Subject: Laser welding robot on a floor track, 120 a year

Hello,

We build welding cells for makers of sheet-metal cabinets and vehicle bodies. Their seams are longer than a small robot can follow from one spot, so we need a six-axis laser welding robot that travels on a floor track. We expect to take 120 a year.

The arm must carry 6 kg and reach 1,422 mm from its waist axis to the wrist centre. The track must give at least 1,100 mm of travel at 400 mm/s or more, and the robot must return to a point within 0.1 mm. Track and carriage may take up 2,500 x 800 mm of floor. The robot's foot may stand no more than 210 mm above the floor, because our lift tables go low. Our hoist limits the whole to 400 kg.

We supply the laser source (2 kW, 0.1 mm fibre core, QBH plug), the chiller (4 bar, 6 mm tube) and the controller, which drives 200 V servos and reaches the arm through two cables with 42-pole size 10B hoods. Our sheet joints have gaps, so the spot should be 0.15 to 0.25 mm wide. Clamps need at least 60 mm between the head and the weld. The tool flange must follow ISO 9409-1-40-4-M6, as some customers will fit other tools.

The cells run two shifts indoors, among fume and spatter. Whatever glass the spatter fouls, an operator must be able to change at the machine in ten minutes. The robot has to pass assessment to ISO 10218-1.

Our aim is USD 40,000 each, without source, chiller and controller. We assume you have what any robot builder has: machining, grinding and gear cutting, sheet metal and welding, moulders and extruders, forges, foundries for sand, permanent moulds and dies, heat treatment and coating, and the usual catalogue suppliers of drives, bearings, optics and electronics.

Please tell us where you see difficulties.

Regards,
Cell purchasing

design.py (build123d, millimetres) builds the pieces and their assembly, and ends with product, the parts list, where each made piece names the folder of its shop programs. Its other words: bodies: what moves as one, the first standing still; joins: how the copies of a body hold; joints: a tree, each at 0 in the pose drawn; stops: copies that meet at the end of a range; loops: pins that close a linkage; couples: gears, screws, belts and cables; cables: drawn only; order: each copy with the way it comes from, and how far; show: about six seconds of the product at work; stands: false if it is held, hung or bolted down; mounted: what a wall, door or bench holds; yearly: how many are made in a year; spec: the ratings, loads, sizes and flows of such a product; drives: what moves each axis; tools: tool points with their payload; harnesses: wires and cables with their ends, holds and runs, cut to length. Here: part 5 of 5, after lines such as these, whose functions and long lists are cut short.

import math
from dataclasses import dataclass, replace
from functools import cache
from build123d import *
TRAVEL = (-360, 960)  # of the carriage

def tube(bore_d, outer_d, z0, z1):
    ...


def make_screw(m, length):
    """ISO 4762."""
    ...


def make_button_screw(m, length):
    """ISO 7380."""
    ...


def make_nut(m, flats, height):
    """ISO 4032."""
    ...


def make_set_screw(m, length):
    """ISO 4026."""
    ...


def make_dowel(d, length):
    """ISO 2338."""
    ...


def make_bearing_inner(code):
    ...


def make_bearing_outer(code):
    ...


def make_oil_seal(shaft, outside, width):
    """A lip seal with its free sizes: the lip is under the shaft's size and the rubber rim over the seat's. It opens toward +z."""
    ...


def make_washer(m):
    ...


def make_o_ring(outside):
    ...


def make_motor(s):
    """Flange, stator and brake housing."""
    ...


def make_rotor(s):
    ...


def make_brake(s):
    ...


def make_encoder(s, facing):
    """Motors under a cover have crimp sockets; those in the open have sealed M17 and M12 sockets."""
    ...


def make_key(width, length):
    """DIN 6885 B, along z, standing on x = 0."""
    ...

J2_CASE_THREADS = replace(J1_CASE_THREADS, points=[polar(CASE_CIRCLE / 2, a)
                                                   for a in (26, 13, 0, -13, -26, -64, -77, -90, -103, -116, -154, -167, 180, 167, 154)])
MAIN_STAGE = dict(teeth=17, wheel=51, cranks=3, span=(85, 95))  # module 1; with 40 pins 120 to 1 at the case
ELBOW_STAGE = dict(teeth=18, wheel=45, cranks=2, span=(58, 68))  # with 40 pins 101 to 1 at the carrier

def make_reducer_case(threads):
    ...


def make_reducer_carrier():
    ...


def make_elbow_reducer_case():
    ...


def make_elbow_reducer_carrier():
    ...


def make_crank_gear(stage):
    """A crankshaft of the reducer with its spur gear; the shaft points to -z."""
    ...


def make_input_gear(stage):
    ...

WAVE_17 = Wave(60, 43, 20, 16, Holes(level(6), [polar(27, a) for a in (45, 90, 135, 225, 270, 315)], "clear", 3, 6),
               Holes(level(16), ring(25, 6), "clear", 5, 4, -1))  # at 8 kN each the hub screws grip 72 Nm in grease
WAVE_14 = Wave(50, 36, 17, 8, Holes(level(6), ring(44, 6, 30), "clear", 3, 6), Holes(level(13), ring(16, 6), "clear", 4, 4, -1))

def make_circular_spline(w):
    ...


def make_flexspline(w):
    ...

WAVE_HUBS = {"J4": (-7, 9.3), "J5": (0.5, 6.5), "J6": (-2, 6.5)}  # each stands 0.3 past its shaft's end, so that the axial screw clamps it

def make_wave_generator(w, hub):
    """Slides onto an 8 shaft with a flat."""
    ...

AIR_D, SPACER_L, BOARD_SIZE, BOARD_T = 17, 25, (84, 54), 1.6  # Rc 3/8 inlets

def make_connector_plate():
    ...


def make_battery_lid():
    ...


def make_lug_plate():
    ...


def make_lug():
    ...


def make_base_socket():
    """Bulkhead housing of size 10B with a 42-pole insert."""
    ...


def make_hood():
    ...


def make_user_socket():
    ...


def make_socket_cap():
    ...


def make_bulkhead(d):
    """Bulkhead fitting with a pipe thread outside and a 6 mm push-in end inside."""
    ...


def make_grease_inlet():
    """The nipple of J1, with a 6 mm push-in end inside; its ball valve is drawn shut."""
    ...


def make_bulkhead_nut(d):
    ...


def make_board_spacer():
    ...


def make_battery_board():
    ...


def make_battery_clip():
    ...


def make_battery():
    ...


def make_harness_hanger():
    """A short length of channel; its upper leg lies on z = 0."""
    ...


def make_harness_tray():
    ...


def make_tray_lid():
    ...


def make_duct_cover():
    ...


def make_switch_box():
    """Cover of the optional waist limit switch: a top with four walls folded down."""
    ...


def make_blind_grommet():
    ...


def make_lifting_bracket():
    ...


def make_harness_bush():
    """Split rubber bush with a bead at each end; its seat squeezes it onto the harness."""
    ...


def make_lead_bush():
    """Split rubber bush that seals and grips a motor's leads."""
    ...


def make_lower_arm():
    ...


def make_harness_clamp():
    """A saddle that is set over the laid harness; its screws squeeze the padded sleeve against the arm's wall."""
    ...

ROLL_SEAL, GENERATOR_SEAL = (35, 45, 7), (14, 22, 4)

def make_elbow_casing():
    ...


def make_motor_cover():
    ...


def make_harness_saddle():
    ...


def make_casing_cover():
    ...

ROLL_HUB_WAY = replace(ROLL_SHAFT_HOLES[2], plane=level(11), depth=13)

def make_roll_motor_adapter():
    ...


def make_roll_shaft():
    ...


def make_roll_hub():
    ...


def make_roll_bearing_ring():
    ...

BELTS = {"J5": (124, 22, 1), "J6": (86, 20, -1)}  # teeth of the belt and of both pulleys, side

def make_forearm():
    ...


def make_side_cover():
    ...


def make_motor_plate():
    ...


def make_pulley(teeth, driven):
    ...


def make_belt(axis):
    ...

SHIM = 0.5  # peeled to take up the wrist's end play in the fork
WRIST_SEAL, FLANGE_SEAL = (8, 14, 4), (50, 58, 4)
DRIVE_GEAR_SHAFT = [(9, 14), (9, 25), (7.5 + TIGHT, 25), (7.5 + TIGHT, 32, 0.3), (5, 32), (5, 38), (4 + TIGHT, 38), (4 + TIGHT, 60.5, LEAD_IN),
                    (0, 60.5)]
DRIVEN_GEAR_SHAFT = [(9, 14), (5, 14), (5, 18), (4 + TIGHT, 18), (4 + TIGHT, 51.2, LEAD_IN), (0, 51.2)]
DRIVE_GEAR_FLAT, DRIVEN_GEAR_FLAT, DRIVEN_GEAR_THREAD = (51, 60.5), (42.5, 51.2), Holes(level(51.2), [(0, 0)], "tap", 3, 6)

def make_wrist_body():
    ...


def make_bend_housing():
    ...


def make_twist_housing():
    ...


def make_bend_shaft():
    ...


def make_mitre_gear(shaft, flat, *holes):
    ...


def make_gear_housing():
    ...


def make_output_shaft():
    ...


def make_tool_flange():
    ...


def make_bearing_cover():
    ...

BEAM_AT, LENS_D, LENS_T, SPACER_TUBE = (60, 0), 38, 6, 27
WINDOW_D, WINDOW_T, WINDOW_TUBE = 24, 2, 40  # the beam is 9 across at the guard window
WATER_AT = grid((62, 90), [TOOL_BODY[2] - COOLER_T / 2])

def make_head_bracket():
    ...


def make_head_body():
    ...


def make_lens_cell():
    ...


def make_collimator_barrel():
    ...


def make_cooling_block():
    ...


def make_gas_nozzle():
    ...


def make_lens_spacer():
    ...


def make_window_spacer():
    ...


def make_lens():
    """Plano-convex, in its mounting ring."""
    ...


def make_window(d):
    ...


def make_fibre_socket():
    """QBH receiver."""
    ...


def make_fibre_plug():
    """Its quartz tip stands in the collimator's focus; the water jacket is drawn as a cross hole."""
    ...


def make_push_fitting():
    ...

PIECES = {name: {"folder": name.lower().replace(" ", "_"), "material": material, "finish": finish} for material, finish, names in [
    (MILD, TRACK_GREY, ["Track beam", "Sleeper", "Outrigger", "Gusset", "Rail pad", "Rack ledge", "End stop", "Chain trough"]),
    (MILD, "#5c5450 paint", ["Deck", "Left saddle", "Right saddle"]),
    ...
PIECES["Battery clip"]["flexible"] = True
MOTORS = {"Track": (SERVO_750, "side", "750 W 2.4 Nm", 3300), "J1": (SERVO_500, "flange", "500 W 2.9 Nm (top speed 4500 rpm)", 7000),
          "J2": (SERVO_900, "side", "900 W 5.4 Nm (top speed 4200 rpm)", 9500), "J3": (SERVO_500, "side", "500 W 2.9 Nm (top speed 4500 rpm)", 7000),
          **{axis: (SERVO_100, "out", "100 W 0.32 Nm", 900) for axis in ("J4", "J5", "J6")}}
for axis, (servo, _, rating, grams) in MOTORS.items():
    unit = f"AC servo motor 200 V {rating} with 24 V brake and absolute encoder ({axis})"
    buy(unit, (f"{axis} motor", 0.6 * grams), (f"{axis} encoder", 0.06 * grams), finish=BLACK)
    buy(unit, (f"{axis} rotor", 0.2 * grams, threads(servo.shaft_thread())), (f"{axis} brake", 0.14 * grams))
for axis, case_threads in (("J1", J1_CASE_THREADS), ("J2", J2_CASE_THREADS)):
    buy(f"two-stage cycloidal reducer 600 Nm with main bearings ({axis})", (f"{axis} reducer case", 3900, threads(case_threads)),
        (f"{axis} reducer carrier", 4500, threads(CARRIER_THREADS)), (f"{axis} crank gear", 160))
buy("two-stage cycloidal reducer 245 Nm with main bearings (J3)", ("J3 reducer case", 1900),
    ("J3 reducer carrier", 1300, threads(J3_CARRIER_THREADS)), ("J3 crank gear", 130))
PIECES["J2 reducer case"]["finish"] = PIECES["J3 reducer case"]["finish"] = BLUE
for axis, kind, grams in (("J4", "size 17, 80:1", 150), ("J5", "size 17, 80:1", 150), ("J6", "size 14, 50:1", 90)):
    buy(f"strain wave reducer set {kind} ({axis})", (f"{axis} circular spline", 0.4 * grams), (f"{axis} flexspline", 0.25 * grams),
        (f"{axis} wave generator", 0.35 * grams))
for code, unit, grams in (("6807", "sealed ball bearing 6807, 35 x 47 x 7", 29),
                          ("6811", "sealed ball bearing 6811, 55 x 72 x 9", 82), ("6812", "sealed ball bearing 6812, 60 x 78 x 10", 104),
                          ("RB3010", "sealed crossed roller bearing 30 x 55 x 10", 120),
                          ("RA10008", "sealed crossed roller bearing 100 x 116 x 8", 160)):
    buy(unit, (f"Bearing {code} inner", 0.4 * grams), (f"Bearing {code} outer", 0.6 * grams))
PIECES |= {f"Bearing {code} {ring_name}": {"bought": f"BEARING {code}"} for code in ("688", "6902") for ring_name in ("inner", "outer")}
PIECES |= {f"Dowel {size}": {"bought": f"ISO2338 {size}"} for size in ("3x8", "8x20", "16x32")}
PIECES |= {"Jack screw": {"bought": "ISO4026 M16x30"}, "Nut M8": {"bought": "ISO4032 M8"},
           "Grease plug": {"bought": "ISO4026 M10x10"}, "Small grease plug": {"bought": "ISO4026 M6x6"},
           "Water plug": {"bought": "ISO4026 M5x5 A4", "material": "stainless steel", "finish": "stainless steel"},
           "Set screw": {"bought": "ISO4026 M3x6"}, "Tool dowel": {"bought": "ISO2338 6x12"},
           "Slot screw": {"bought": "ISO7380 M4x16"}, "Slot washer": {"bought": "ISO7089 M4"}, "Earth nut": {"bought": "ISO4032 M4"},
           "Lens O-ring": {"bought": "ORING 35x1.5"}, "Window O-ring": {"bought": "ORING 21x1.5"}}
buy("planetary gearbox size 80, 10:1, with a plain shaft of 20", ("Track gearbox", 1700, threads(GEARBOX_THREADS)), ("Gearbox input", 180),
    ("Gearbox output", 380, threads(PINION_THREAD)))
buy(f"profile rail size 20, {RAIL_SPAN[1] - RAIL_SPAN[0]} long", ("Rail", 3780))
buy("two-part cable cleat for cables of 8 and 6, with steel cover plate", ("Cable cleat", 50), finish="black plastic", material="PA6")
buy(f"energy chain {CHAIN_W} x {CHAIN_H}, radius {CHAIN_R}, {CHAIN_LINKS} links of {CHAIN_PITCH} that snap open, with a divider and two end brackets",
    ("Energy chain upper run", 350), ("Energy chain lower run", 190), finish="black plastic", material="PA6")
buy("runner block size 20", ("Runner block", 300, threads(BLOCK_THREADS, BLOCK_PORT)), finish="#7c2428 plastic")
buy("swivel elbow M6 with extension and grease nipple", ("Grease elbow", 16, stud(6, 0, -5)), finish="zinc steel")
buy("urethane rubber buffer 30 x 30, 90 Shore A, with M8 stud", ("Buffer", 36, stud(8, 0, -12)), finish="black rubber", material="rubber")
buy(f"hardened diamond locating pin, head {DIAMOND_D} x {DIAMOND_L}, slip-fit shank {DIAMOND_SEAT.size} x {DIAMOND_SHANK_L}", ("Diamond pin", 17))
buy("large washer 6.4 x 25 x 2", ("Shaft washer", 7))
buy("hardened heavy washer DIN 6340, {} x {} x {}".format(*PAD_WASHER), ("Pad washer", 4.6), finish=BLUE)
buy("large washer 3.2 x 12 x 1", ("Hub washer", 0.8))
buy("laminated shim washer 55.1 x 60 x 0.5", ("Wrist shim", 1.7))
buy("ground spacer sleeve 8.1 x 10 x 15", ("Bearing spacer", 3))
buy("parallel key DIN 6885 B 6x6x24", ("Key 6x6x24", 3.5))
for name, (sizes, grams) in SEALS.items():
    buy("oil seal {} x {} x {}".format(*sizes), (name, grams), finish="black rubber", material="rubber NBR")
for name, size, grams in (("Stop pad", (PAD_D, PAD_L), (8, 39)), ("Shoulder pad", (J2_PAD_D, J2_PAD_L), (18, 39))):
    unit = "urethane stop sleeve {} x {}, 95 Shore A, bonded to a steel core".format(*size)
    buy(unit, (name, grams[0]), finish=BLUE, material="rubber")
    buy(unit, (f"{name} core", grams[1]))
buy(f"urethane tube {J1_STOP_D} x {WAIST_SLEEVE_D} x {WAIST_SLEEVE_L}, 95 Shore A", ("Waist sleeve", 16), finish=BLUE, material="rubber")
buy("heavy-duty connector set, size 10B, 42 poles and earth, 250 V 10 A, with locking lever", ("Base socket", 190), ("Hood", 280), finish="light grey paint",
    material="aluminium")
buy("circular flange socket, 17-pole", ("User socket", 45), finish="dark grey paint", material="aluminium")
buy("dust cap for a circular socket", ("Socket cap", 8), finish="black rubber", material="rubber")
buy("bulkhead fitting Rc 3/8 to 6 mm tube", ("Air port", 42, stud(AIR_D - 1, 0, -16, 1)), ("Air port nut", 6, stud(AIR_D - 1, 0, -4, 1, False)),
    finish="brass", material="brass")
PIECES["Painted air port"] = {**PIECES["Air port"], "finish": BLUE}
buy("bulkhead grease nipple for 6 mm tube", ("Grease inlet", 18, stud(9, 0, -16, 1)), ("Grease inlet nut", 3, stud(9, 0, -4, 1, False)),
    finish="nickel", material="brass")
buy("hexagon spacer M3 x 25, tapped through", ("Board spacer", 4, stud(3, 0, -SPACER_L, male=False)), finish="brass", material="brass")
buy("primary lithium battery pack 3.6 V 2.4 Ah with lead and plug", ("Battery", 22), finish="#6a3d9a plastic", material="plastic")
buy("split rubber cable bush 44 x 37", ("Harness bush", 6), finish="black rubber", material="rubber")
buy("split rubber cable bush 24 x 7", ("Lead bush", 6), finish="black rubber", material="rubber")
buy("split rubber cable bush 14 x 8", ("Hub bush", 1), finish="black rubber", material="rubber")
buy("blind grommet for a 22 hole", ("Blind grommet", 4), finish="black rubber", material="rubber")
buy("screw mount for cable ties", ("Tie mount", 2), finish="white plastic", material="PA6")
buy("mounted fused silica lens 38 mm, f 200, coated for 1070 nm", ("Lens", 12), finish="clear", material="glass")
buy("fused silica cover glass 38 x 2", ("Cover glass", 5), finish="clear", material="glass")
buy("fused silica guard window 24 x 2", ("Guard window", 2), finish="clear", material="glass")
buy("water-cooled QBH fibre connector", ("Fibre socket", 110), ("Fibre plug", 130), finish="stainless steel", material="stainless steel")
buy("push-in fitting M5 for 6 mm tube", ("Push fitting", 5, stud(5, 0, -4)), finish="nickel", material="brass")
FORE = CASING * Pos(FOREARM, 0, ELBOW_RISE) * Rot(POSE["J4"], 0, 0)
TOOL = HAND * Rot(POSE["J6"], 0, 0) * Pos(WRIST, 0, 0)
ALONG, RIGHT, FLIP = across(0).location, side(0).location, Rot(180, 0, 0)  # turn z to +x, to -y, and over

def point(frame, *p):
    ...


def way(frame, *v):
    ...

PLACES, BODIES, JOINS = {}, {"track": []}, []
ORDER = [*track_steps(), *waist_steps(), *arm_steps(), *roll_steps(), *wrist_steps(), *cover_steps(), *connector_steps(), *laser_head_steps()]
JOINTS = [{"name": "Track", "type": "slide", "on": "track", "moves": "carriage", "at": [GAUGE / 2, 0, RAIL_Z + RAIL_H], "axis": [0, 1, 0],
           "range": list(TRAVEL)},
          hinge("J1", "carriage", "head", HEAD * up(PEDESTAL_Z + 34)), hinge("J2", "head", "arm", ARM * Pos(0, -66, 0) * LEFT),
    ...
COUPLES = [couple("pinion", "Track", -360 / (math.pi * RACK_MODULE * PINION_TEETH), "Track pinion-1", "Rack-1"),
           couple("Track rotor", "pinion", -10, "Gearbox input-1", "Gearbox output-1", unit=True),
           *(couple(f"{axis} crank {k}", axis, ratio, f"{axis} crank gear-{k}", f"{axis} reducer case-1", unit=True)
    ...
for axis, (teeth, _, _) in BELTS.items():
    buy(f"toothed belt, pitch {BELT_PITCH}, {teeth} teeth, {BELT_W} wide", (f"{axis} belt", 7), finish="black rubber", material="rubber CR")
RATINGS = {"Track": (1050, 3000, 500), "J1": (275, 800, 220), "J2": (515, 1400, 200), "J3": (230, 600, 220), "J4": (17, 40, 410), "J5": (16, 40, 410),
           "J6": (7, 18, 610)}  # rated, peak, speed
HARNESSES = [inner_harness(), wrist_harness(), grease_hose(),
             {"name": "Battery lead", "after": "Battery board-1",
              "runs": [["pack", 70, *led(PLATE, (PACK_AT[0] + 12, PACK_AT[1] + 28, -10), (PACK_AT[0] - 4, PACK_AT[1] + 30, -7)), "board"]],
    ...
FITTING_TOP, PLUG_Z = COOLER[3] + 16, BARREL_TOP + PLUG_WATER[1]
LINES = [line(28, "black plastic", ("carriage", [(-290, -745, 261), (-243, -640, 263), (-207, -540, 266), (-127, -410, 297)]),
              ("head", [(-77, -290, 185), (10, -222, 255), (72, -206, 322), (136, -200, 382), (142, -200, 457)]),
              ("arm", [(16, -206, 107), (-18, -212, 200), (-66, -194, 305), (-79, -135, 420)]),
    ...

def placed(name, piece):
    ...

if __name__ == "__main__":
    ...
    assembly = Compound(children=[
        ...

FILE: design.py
        *placed("Screw M10x40", make_screw(10, 40)),  # Screw M10x40
        *placed("J1 motor", make_motor(MOTORS["J1"][0])),  # J1 motor
        *placed("J1 rotor", make_rotor(MOTORS["J1"][0])),  # J1 rotor
        *placed("J1 brake", make_brake(MOTORS["J1"][0])),  # J1 brake
        *placed("J1 encoder", make_encoder(*MOTORS["J1"][:2])),  # J1 encoder
        *placed("Key 6x6x24", make_key(6, 24)),  # Key 6x6x24
        *placed("Main input gear", make_input_gear(MAIN_STAGE)),  # Main input gear
        *placed("Screw M5x70", make_screw(5, 70)),  # Screw M5x70
        *placed("Screw M8x25", make_screw(8, 25)),  # Screw M8x25
        *placed("J2 reducer case", make_reducer_case(J2_CASE_THREADS)),  # J2 reducer case
        *placed("J2 reducer carrier", make_reducer_carrier()),  # J2 reducer carrier
        *placed("J2 crank gear", make_crank_gear(MAIN_STAGE)),  # J2 crank gear
        *placed("Lower arm", make_lower_arm()),  # Lower arm
        *placed("Harness clamp", make_harness_clamp()),  # Harness clamp
        *placed("Painted screw M6x16", make_screw(6, 16)),  # Painted screw M6x16
        *placed("J2 motor", make_motor(MOTORS["J2"][0])),  # J2 motor
        *placed("J2 rotor", make_rotor(MOTORS["J2"][0])),  # J2 rotor
        *placed("J2 brake", make_brake(MOTORS["J2"][0])),  # J2 brake
        *placed("J2 encoder", make_encoder(*MOTORS["J2"][:2])),  # J2 encoder
        *placed("Elbow casing", make_elbow_casing()),  # Elbow casing
        *placed("Harness saddle", make_harness_saddle()),  # Harness saddle
        *placed("Small grease plug", make_set_screw(6, 6)),  # Small grease plug
        *placed("J3 reducer case", make_elbow_reducer_case()),  # J3 reducer case
        *placed("J3 reducer carrier", make_elbow_reducer_carrier()),  # J3 reducer carrier
        *placed("J3 crank gear", make_crank_gear(ELBOW_STAGE)),  # J3 crank gear
        *placed("Screw M6x30", make_screw(6, 30)),  # Screw M6x30
        *placed("Painted washer M10", make_washer(10)),  # Painted washer M10
        *placed("Painted screw M10x30", make_screw(10, 30)),  # Painted screw M10x30
        *placed("J3 motor", make_motor(MOTORS["J3"][0])),  # J3 motor
        *placed("J3 rotor", make_rotor(MOTORS["J3"][0])),  # J3 rotor
        *placed("J3 brake", make_brake(MOTORS["J3"][0])),  # J3 brake
        *placed("J3 encoder", make_encoder(*MOTORS["J3"][:2])),  # J3 encoder
        *placed("Elbow input gear", make_input_gear(ELBOW_STAGE)),  # Elbow input gear
        *placed("Screw M5x45", make_screw(5, 45)),  # Screw M5x45
        *placed("Roll hub", make_roll_hub()),  # Roll hub
        *placed("Bearing RA10008 outer", make_bearing_outer("RA10008")),  # Bearing RA10008 outer
        *placed("Bearing RA10008 inner", make_bearing_inner("RA10008")),  # Bearing RA10008 inner
        *placed("Hub bush", tube(8, ROLL_HUB_WAY.size + 1, -4, 4)),  # Hub bush
        *placed("Roll bearing ring", make_roll_bearing_ring()),  # Roll bearing ring
        *placed("Forearm", make_forearm()),  # Forearm
        *placed("Screw M4x12", make_screw(4, 12)),  # Screw M4x12
        *placed("Roll shaft", make_roll_shaft()),  # Roll shaft
        *placed("J4 flexspline", make_flexspline(WAVE_17)),  # J4 flexspline
        *placed("Screw M3x8", make_screw(3, 8)),  # Screw M3x8
        *placed("Roll oil seal", make_oil_seal(*ROLL_SEAL)),  # Roll oil seal
        *placed("Bearing 6807 outer", make_bearing_outer("6807")),  # Bearing 6807 outer
        *placed("Bearing 6807 inner", make_bearing_inner("6807")),  # Bearing 6807 inner
        *placed("Blind grommet", make_blind_grommet()),  # Blind grommet
        *placed("J4 circular spline", make_circular_spline(WAVE_17)),  # J4 circular spline
        *placed("Screw M3x12", make_screw(3, 12)),  # Screw M3x12
        *placed("Roll motor adapter", make_roll_motor_adapter()),  # Roll motor adapter
        *placed("Generator oil seal", make_oil_seal(*GENERATOR_SEAL)),  # Generator oil seal
        *placed("Screw M5x20", make_screw(5, 20)),  # Screw M5x20
        *placed("J4 motor", make_motor(MOTORS["J4"][0])),  # J4 motor
        *placed("J4 rotor", make_rotor(MOTORS["J4"][0])),  # J4 rotor
        *placed("J4 brake", make_brake(MOTORS["J4"][0])),  # J4 brake
        *placed("J4 encoder", make_encoder(*MOTORS["J4"][:2])),  # J4 encoder
        *placed("J4 wave generator", make_wave_generator(WAVE_17, WAVE_HUBS["J4"])),  # J4 wave generator
        *placed("Hub washer", tube(3.2, 12, 0, 1)),  # Hub washer
        *placed("Screw M3x6", make_screw(3, 6)),  # Screw M3x6
        *placed("Screw M4x16", make_screw(4, 16)),  # Screw M4x16
        *placed("Wrist body", make_wrist_body()),  # Wrist body
        *placed("J5 circular spline", make_circular_spline(WAVE_17)),  # J5 circular spline
        *placed("Bearing 6812 outer", make_bearing_outer("6812")),  # Bearing 6812 outer
        *placed("Bearing 6812 inner", make_bearing_inner("6812")),  # Bearing 6812 inner
        *placed("Bearing 6811 outer", make_bearing_outer("6811")),  # Bearing 6811 outer
        *placed("Bearing 6811 inner", make_bearing_inner("6811")),  # Bearing 6811 inner
        *placed("Gear housing", make_gear_housing()),  # Gear housing
        *placed("Bearing 688 outer", make_bearing_outer("688")),  # Bearing 688 outer
        *placed("Bearing 688 inner", make_bearing_inner("688")),  # Bearing 688 inner
        *placed("Bearing spacer", tube(8.1, 10, 0, 15)),  # Bearing spacer
        *placed("Driven mitre gear", make_mitre_gear(DRIVEN_GEAR_SHAFT, DRIVEN_GEAR_FLAT, DRIVEN_GEAR_THREAD)),  # Driven mitre gear
        *placed("J6 wave generator", make_wave_generator(WAVE_14, WAVE_HUBS["J6"])),  # J6 wave generator
        *placed("J6 circular spline", make_circular_spline(WAVE_14)),  # J6 circular spline
        *placed("Screw M3x16", make_screw(3, 16)),  # Screw M3x16
        *placed("Output shaft", make_output_shaft()),  # Output shaft
        *placed("J6 flexspline", make_flexspline(WAVE_14)),  # J6 flexspline
        *placed("Screw M4x10", make_screw(4, 10)),  # Screw M4x10
        *placed("Bearing RB3010 outer", make_bearing_outer("RB3010")),  # Bearing RB3010 outer
        *placed("Bearing RB3010 inner", make_bearing_inner("RB3010")),  # Bearing RB3010 inner
        *placed("Tool flange", make_tool_flange()),  # Tool flange
        *placed("Dowel 3x8", make_dowel(3, 8)),  # Dowel 3x8
        *placed("Bearing cover", make_bearing_cover()),  # Bearing cover
        *placed("Flange oil seal", make_oil_seal(*FLANGE_SEAL)),  # Flange oil seal
        *placed("Bend housing", make_bend_housing()),  # Bend housing
        *placed("Wrist oil seal", make_oil_seal(*WRIST_SEAL)),  # Wrist oil seal
        *placed("J5 flexspline", make_flexspline(WAVE_17)),  # J5 flexspline
        *placed("Screw M3x10", make_screw(3, 10)),  # Screw M3x10
        *placed("Bend shaft", make_bend_shaft()),  # Bend shaft
        *placed("J5 wave generator", make_wave_generator(WAVE_17, WAVE_HUBS["J5"])),  # J5 wave generator
        *placed("J5 driven pulley", make_pulley(BELTS["J5"][1], True)),  # J5 driven pulley
        *placed("Set screw", make_set_screw(3, 6)),  # Set screw
        *placed("Twist housing", make_twist_housing()),  # Twist housing
        *placed("Wrist shim", tube(55.1, 60, 0, SHIM)),  # Wrist shim
        *placed("Bearing 6902 outer", make_bearing_outer("6902")),  # Bearing 6902 outer
        *placed("Bearing 6902 inner", make_bearing_inner("6902")),  # Bearing 6902 inner
        *placed("Drive mitre gear", make_mitre_gear(DRIVE_GEAR_SHAFT, DRIVE_GEAR_FLAT)),  # Drive mitre gear
        *placed("J6 driven pulley", make_pulley(BELTS["J6"][1], True)),  # J6 driven pulley
        *placed("J5 motor", make_motor(MOTORS["J5"][0])),  # J5 motor
        *placed("J5 rotor", make_rotor(MOTORS["J5"][0])),  # J5 rotor
        *placed("J5 brake", make_brake(MOTORS["J5"][0])),  # J5 brake
        *placed("J5 encoder", make_encoder(*MOTORS["J5"][:2])),  # J5 encoder
        *placed("Motor plate", make_motor_plate()),  # Motor plate
        *placed("J5 motor pulley", make_pulley(BELTS["J5"][1], False)),  # J5 motor pulley
        *placed("Slot washer", tube(4.3, 9, 0, 0.8)),  # Slot washer
        *placed("Slot screw", make_button_screw(4, 16)),  # Slot screw
        *placed("J5 belt", make_belt("J5")),  # J5 belt
        *placed("J6 motor", make_motor(MOTORS["J6"][0])),  # J6 motor
        *placed("J6 rotor", make_rotor(MOTORS["J6"][0])),  # J6 rotor
        *placed("J6 brake", make_brake(MOTORS["J6"][0])),  # J6 brake
        *placed("J6 encoder", make_encoder(*MOTORS["J6"][:2])),  # J6 encoder
        *placed("J6 motor pulley", make_pulley(BELTS["J6"][1], False)),  # J6 motor pulley
        *placed("J6 belt", make_belt("J6")),  # J6 belt
        *placed("Tray lid", make_tray_lid()),  # Tray lid
        *placed("Switch box", make_switch_box()),  # Switch box
        *placed("Harness tray", make_harness_tray()),  # Harness tray
        *placed("Harness hanger", make_harness_hanger()),  # Harness hanger
        *placed("Painted screw M5x10", make_screw(5, 10)),  # Painted screw M5x10
        *placed("Harness bush", make_harness_bush()),  # Harness bush
        *placed("Duct cover", make_duct_cover()),  # Duct cover
        *placed("Painted screw M8x10", make_screw(8, 10)),  # Painted screw M8x10
        *placed("Nut M8", make_nut(8, 13, 6.8)),  # Nut M8
        *placed("Lead bush", make_lead_bush()),  # Lead bush
        *placed("Lifting bracket", make_lifting_bracket()),  # Lifting bracket
        *placed("Screw M10x25", make_screw(10, 25)),  # Screw M10x25
        *placed("Motor cover", make_motor_cover()),  # Motor cover
        *placed("Painted screw M4x20", make_screw(4, 20)),  # Painted screw M4x20
        *placed("Side cover", make_side_cover()),  # Side cover
        *placed("Painted screw M5x12", make_screw(5, 12)),  # Painted screw M5x12
        *placed("Connector plate", make_connector_plate()),  # Connector plate
        *placed("Base socket", make_base_socket()),  # Base socket
        *placed("Screw M4x8", make_screw(4, 8)),  # Screw M4x8
        *placed("User socket", make_user_socket()),  # User socket
        *placed("Socket cap", make_socket_cap()),  # Socket cap
        *placed("Air port", make_bulkhead(AIR_D)),  # Air port
        *placed("Air port nut", make_bulkhead_nut(AIR_D)),  # Air port nut
        *placed("Grease inlet", make_grease_inlet()),  # Grease inlet
        *placed("Grease inlet nut", make_bulkhead_nut(10)),  # Grease inlet nut
        *placed("Board spacer", make_board_spacer()),  # Board spacer
        *placed("Battery board", make_battery_board()),  # Battery board
        *placed("Washer M3", make_washer(3)),  # Washer M3
        *placed("Screw M3x4", make_screw(3, 4)),  # Screw M3x4
        *placed("Earth nut", make_nut(4, 7, 3.2)),  # Earth nut
        *placed("Lug plate", make_lug_plate()),  # Lug plate
        *placed("Lug", make_lug()),  # Lug
        *placed("Battery lid", make_battery_lid()),  # Battery lid
        *placed("Battery clip", make_battery_clip()),  # Battery clip
        *placed("Battery", make_battery()),  # Battery
        *placed("Casing cover", make_casing_cover()),  # Casing cover
        *placed("Painted air port", make_bulkhead(AIR_D)),  # Painted air port
        *placed("Screw M5x12", make_screw(5, 12)),  # Screw M5x12
        *placed("Screw M4x6", make_screw(4, 6)),  # Screw M4x6
        *placed("Hood", make_hood()),  # Hood
        *placed("Painted screw M4x16", make_screw(4, 16)),  # Painted screw M4x16
        *placed("Head body", make_head_body()),  # Head body
        *placed("Lens", make_lens()),  # Lens
        *placed("Lens spacer", make_lens_spacer()),  # Lens spacer
        *placed("Lens O-ring", make_o_ring(LENS_D)),  # Lens O-ring
        *placed("Lens cell", make_lens_cell()),  # Lens cell
        *placed("Collimator barrel", make_collimator_barrel()),  # Collimator barrel
        *placed("Screw M4x80", make_screw(4, 80)),  # Screw M4x80
        *placed("Guard window", make_window(WINDOW_D)),  # Guard window
        *placed("Window spacer", make_window_spacer()),  # Window spacer
        *placed("Window O-ring", make_o_ring(24)),  # Window O-ring
        *placed("Fibre socket", make_fibre_socket()),  # Fibre socket
        *placed("Cover glass", make_window(LENS_D)),  # Cover glass
        *placed("Gas nozzle", make_gas_nozzle()),  # Gas nozzle
        *placed("Screw M4x20", make_screw(4, 20)),  # Screw M4x20
        *placed("Cooling block", make_cooling_block()),  # Cooling block
        *placed("Screw M4x25", make_screw(4, 25)),  # Screw M4x25
        *placed("Water plug", make_set_screw(5, 5)),  # Water plug
        *placed("Push fitting", make_push_fitting()),  # Push fitting
        *placed("Tool dowel", make_dowel(6, 12)),  # Tool dowel
        *placed("Head bracket", make_head_bracket()),  # Head bracket
        *placed("Screw M5x50", make_screw(5, 50)),  # Screw M5x50
        *placed("Fibre plug", make_fibre_plug()),  # Fibre plug
    ])

product = {
    "name": "Six-axis laser welding robot on a floor track",
    "yearly": 120,
    "pieces": PIECES,
    "bodies": BODIES,
    "joins": JOINS,
    "joints": JOINTS,
    "couples": COUPLES,
    "loops": [{"between": ["J6 cross shaft", "forearm"], "at": point(FORE * RIGHT, 0, 0, 40), "axis": way(FORE * RIGHT, 0, 0, 1)}],  # its bearings
    "stops": [{"joint": "Track", "at": TRAVEL[0], "between": ["Left saddle-1", "Buffer-1"]},
              {"joint": "Track", "at": TRAVEL[1], "between": ["Left saddle-1", "Buffer-2"]}],
    "drives": [{"joint": axis, "by": [f"{axis} motor-1", f"{axis} rotor-1"], "rated": rated, "peak": peak, "speed": speed, "brake": True,
                **({"with": "J5"} if axis == "J6" else {})}
               for axis, (rated, peak, speed) in RATINGS.items()],
    "tools": [{"on": "Tool flange-1", "at": list(TOOL.position), "payload_kg": 6}],
    "harnesses": HARNESSES,
    "cables": LINES,
    "order": ORDER,
    "show": [{"move": {"Track": -150, "J1": -11, "J2": 38, "J3": -27, "J5": -1}, "seconds": 1.2},
             {"move": {"Track": 520}, "seconds": 2, "steady": True},
             {"move": {"J1": 14, "J2": 55, "J3": -48, "J4": 20, "J5": 18, "J6": -35}, "seconds": 1.2},
             {"move": {"J1": -25, "J2": 48, "J3": -38, "J4": -20, "J5": -12, "J6": 35}, "seconds": 1.4},
             {"move": {"Track": 0, "J1": 0, "J2": 0, "J3": 0, "J4": 0, "J5": 0, "J6": 0}, "seconds": 1.4}],
    "stands": False,
    "mounted": ["Sleeper-1", "Sleeper-2", "Sleeper-3"],  # anchored to the floor
    "spec": {"grams": 300000,
             "mates": [["Tool flange-1", "PCD 40"]],
             "flows": [{"of": "water", "bar": 4, "in": point(TOOL, *WATER_AT[0], FITTING_TOP - 2), "out": point(TOOL, *WATER_AT[1], FITTING_TOP - 2),
                        "bore": 2}]},
}
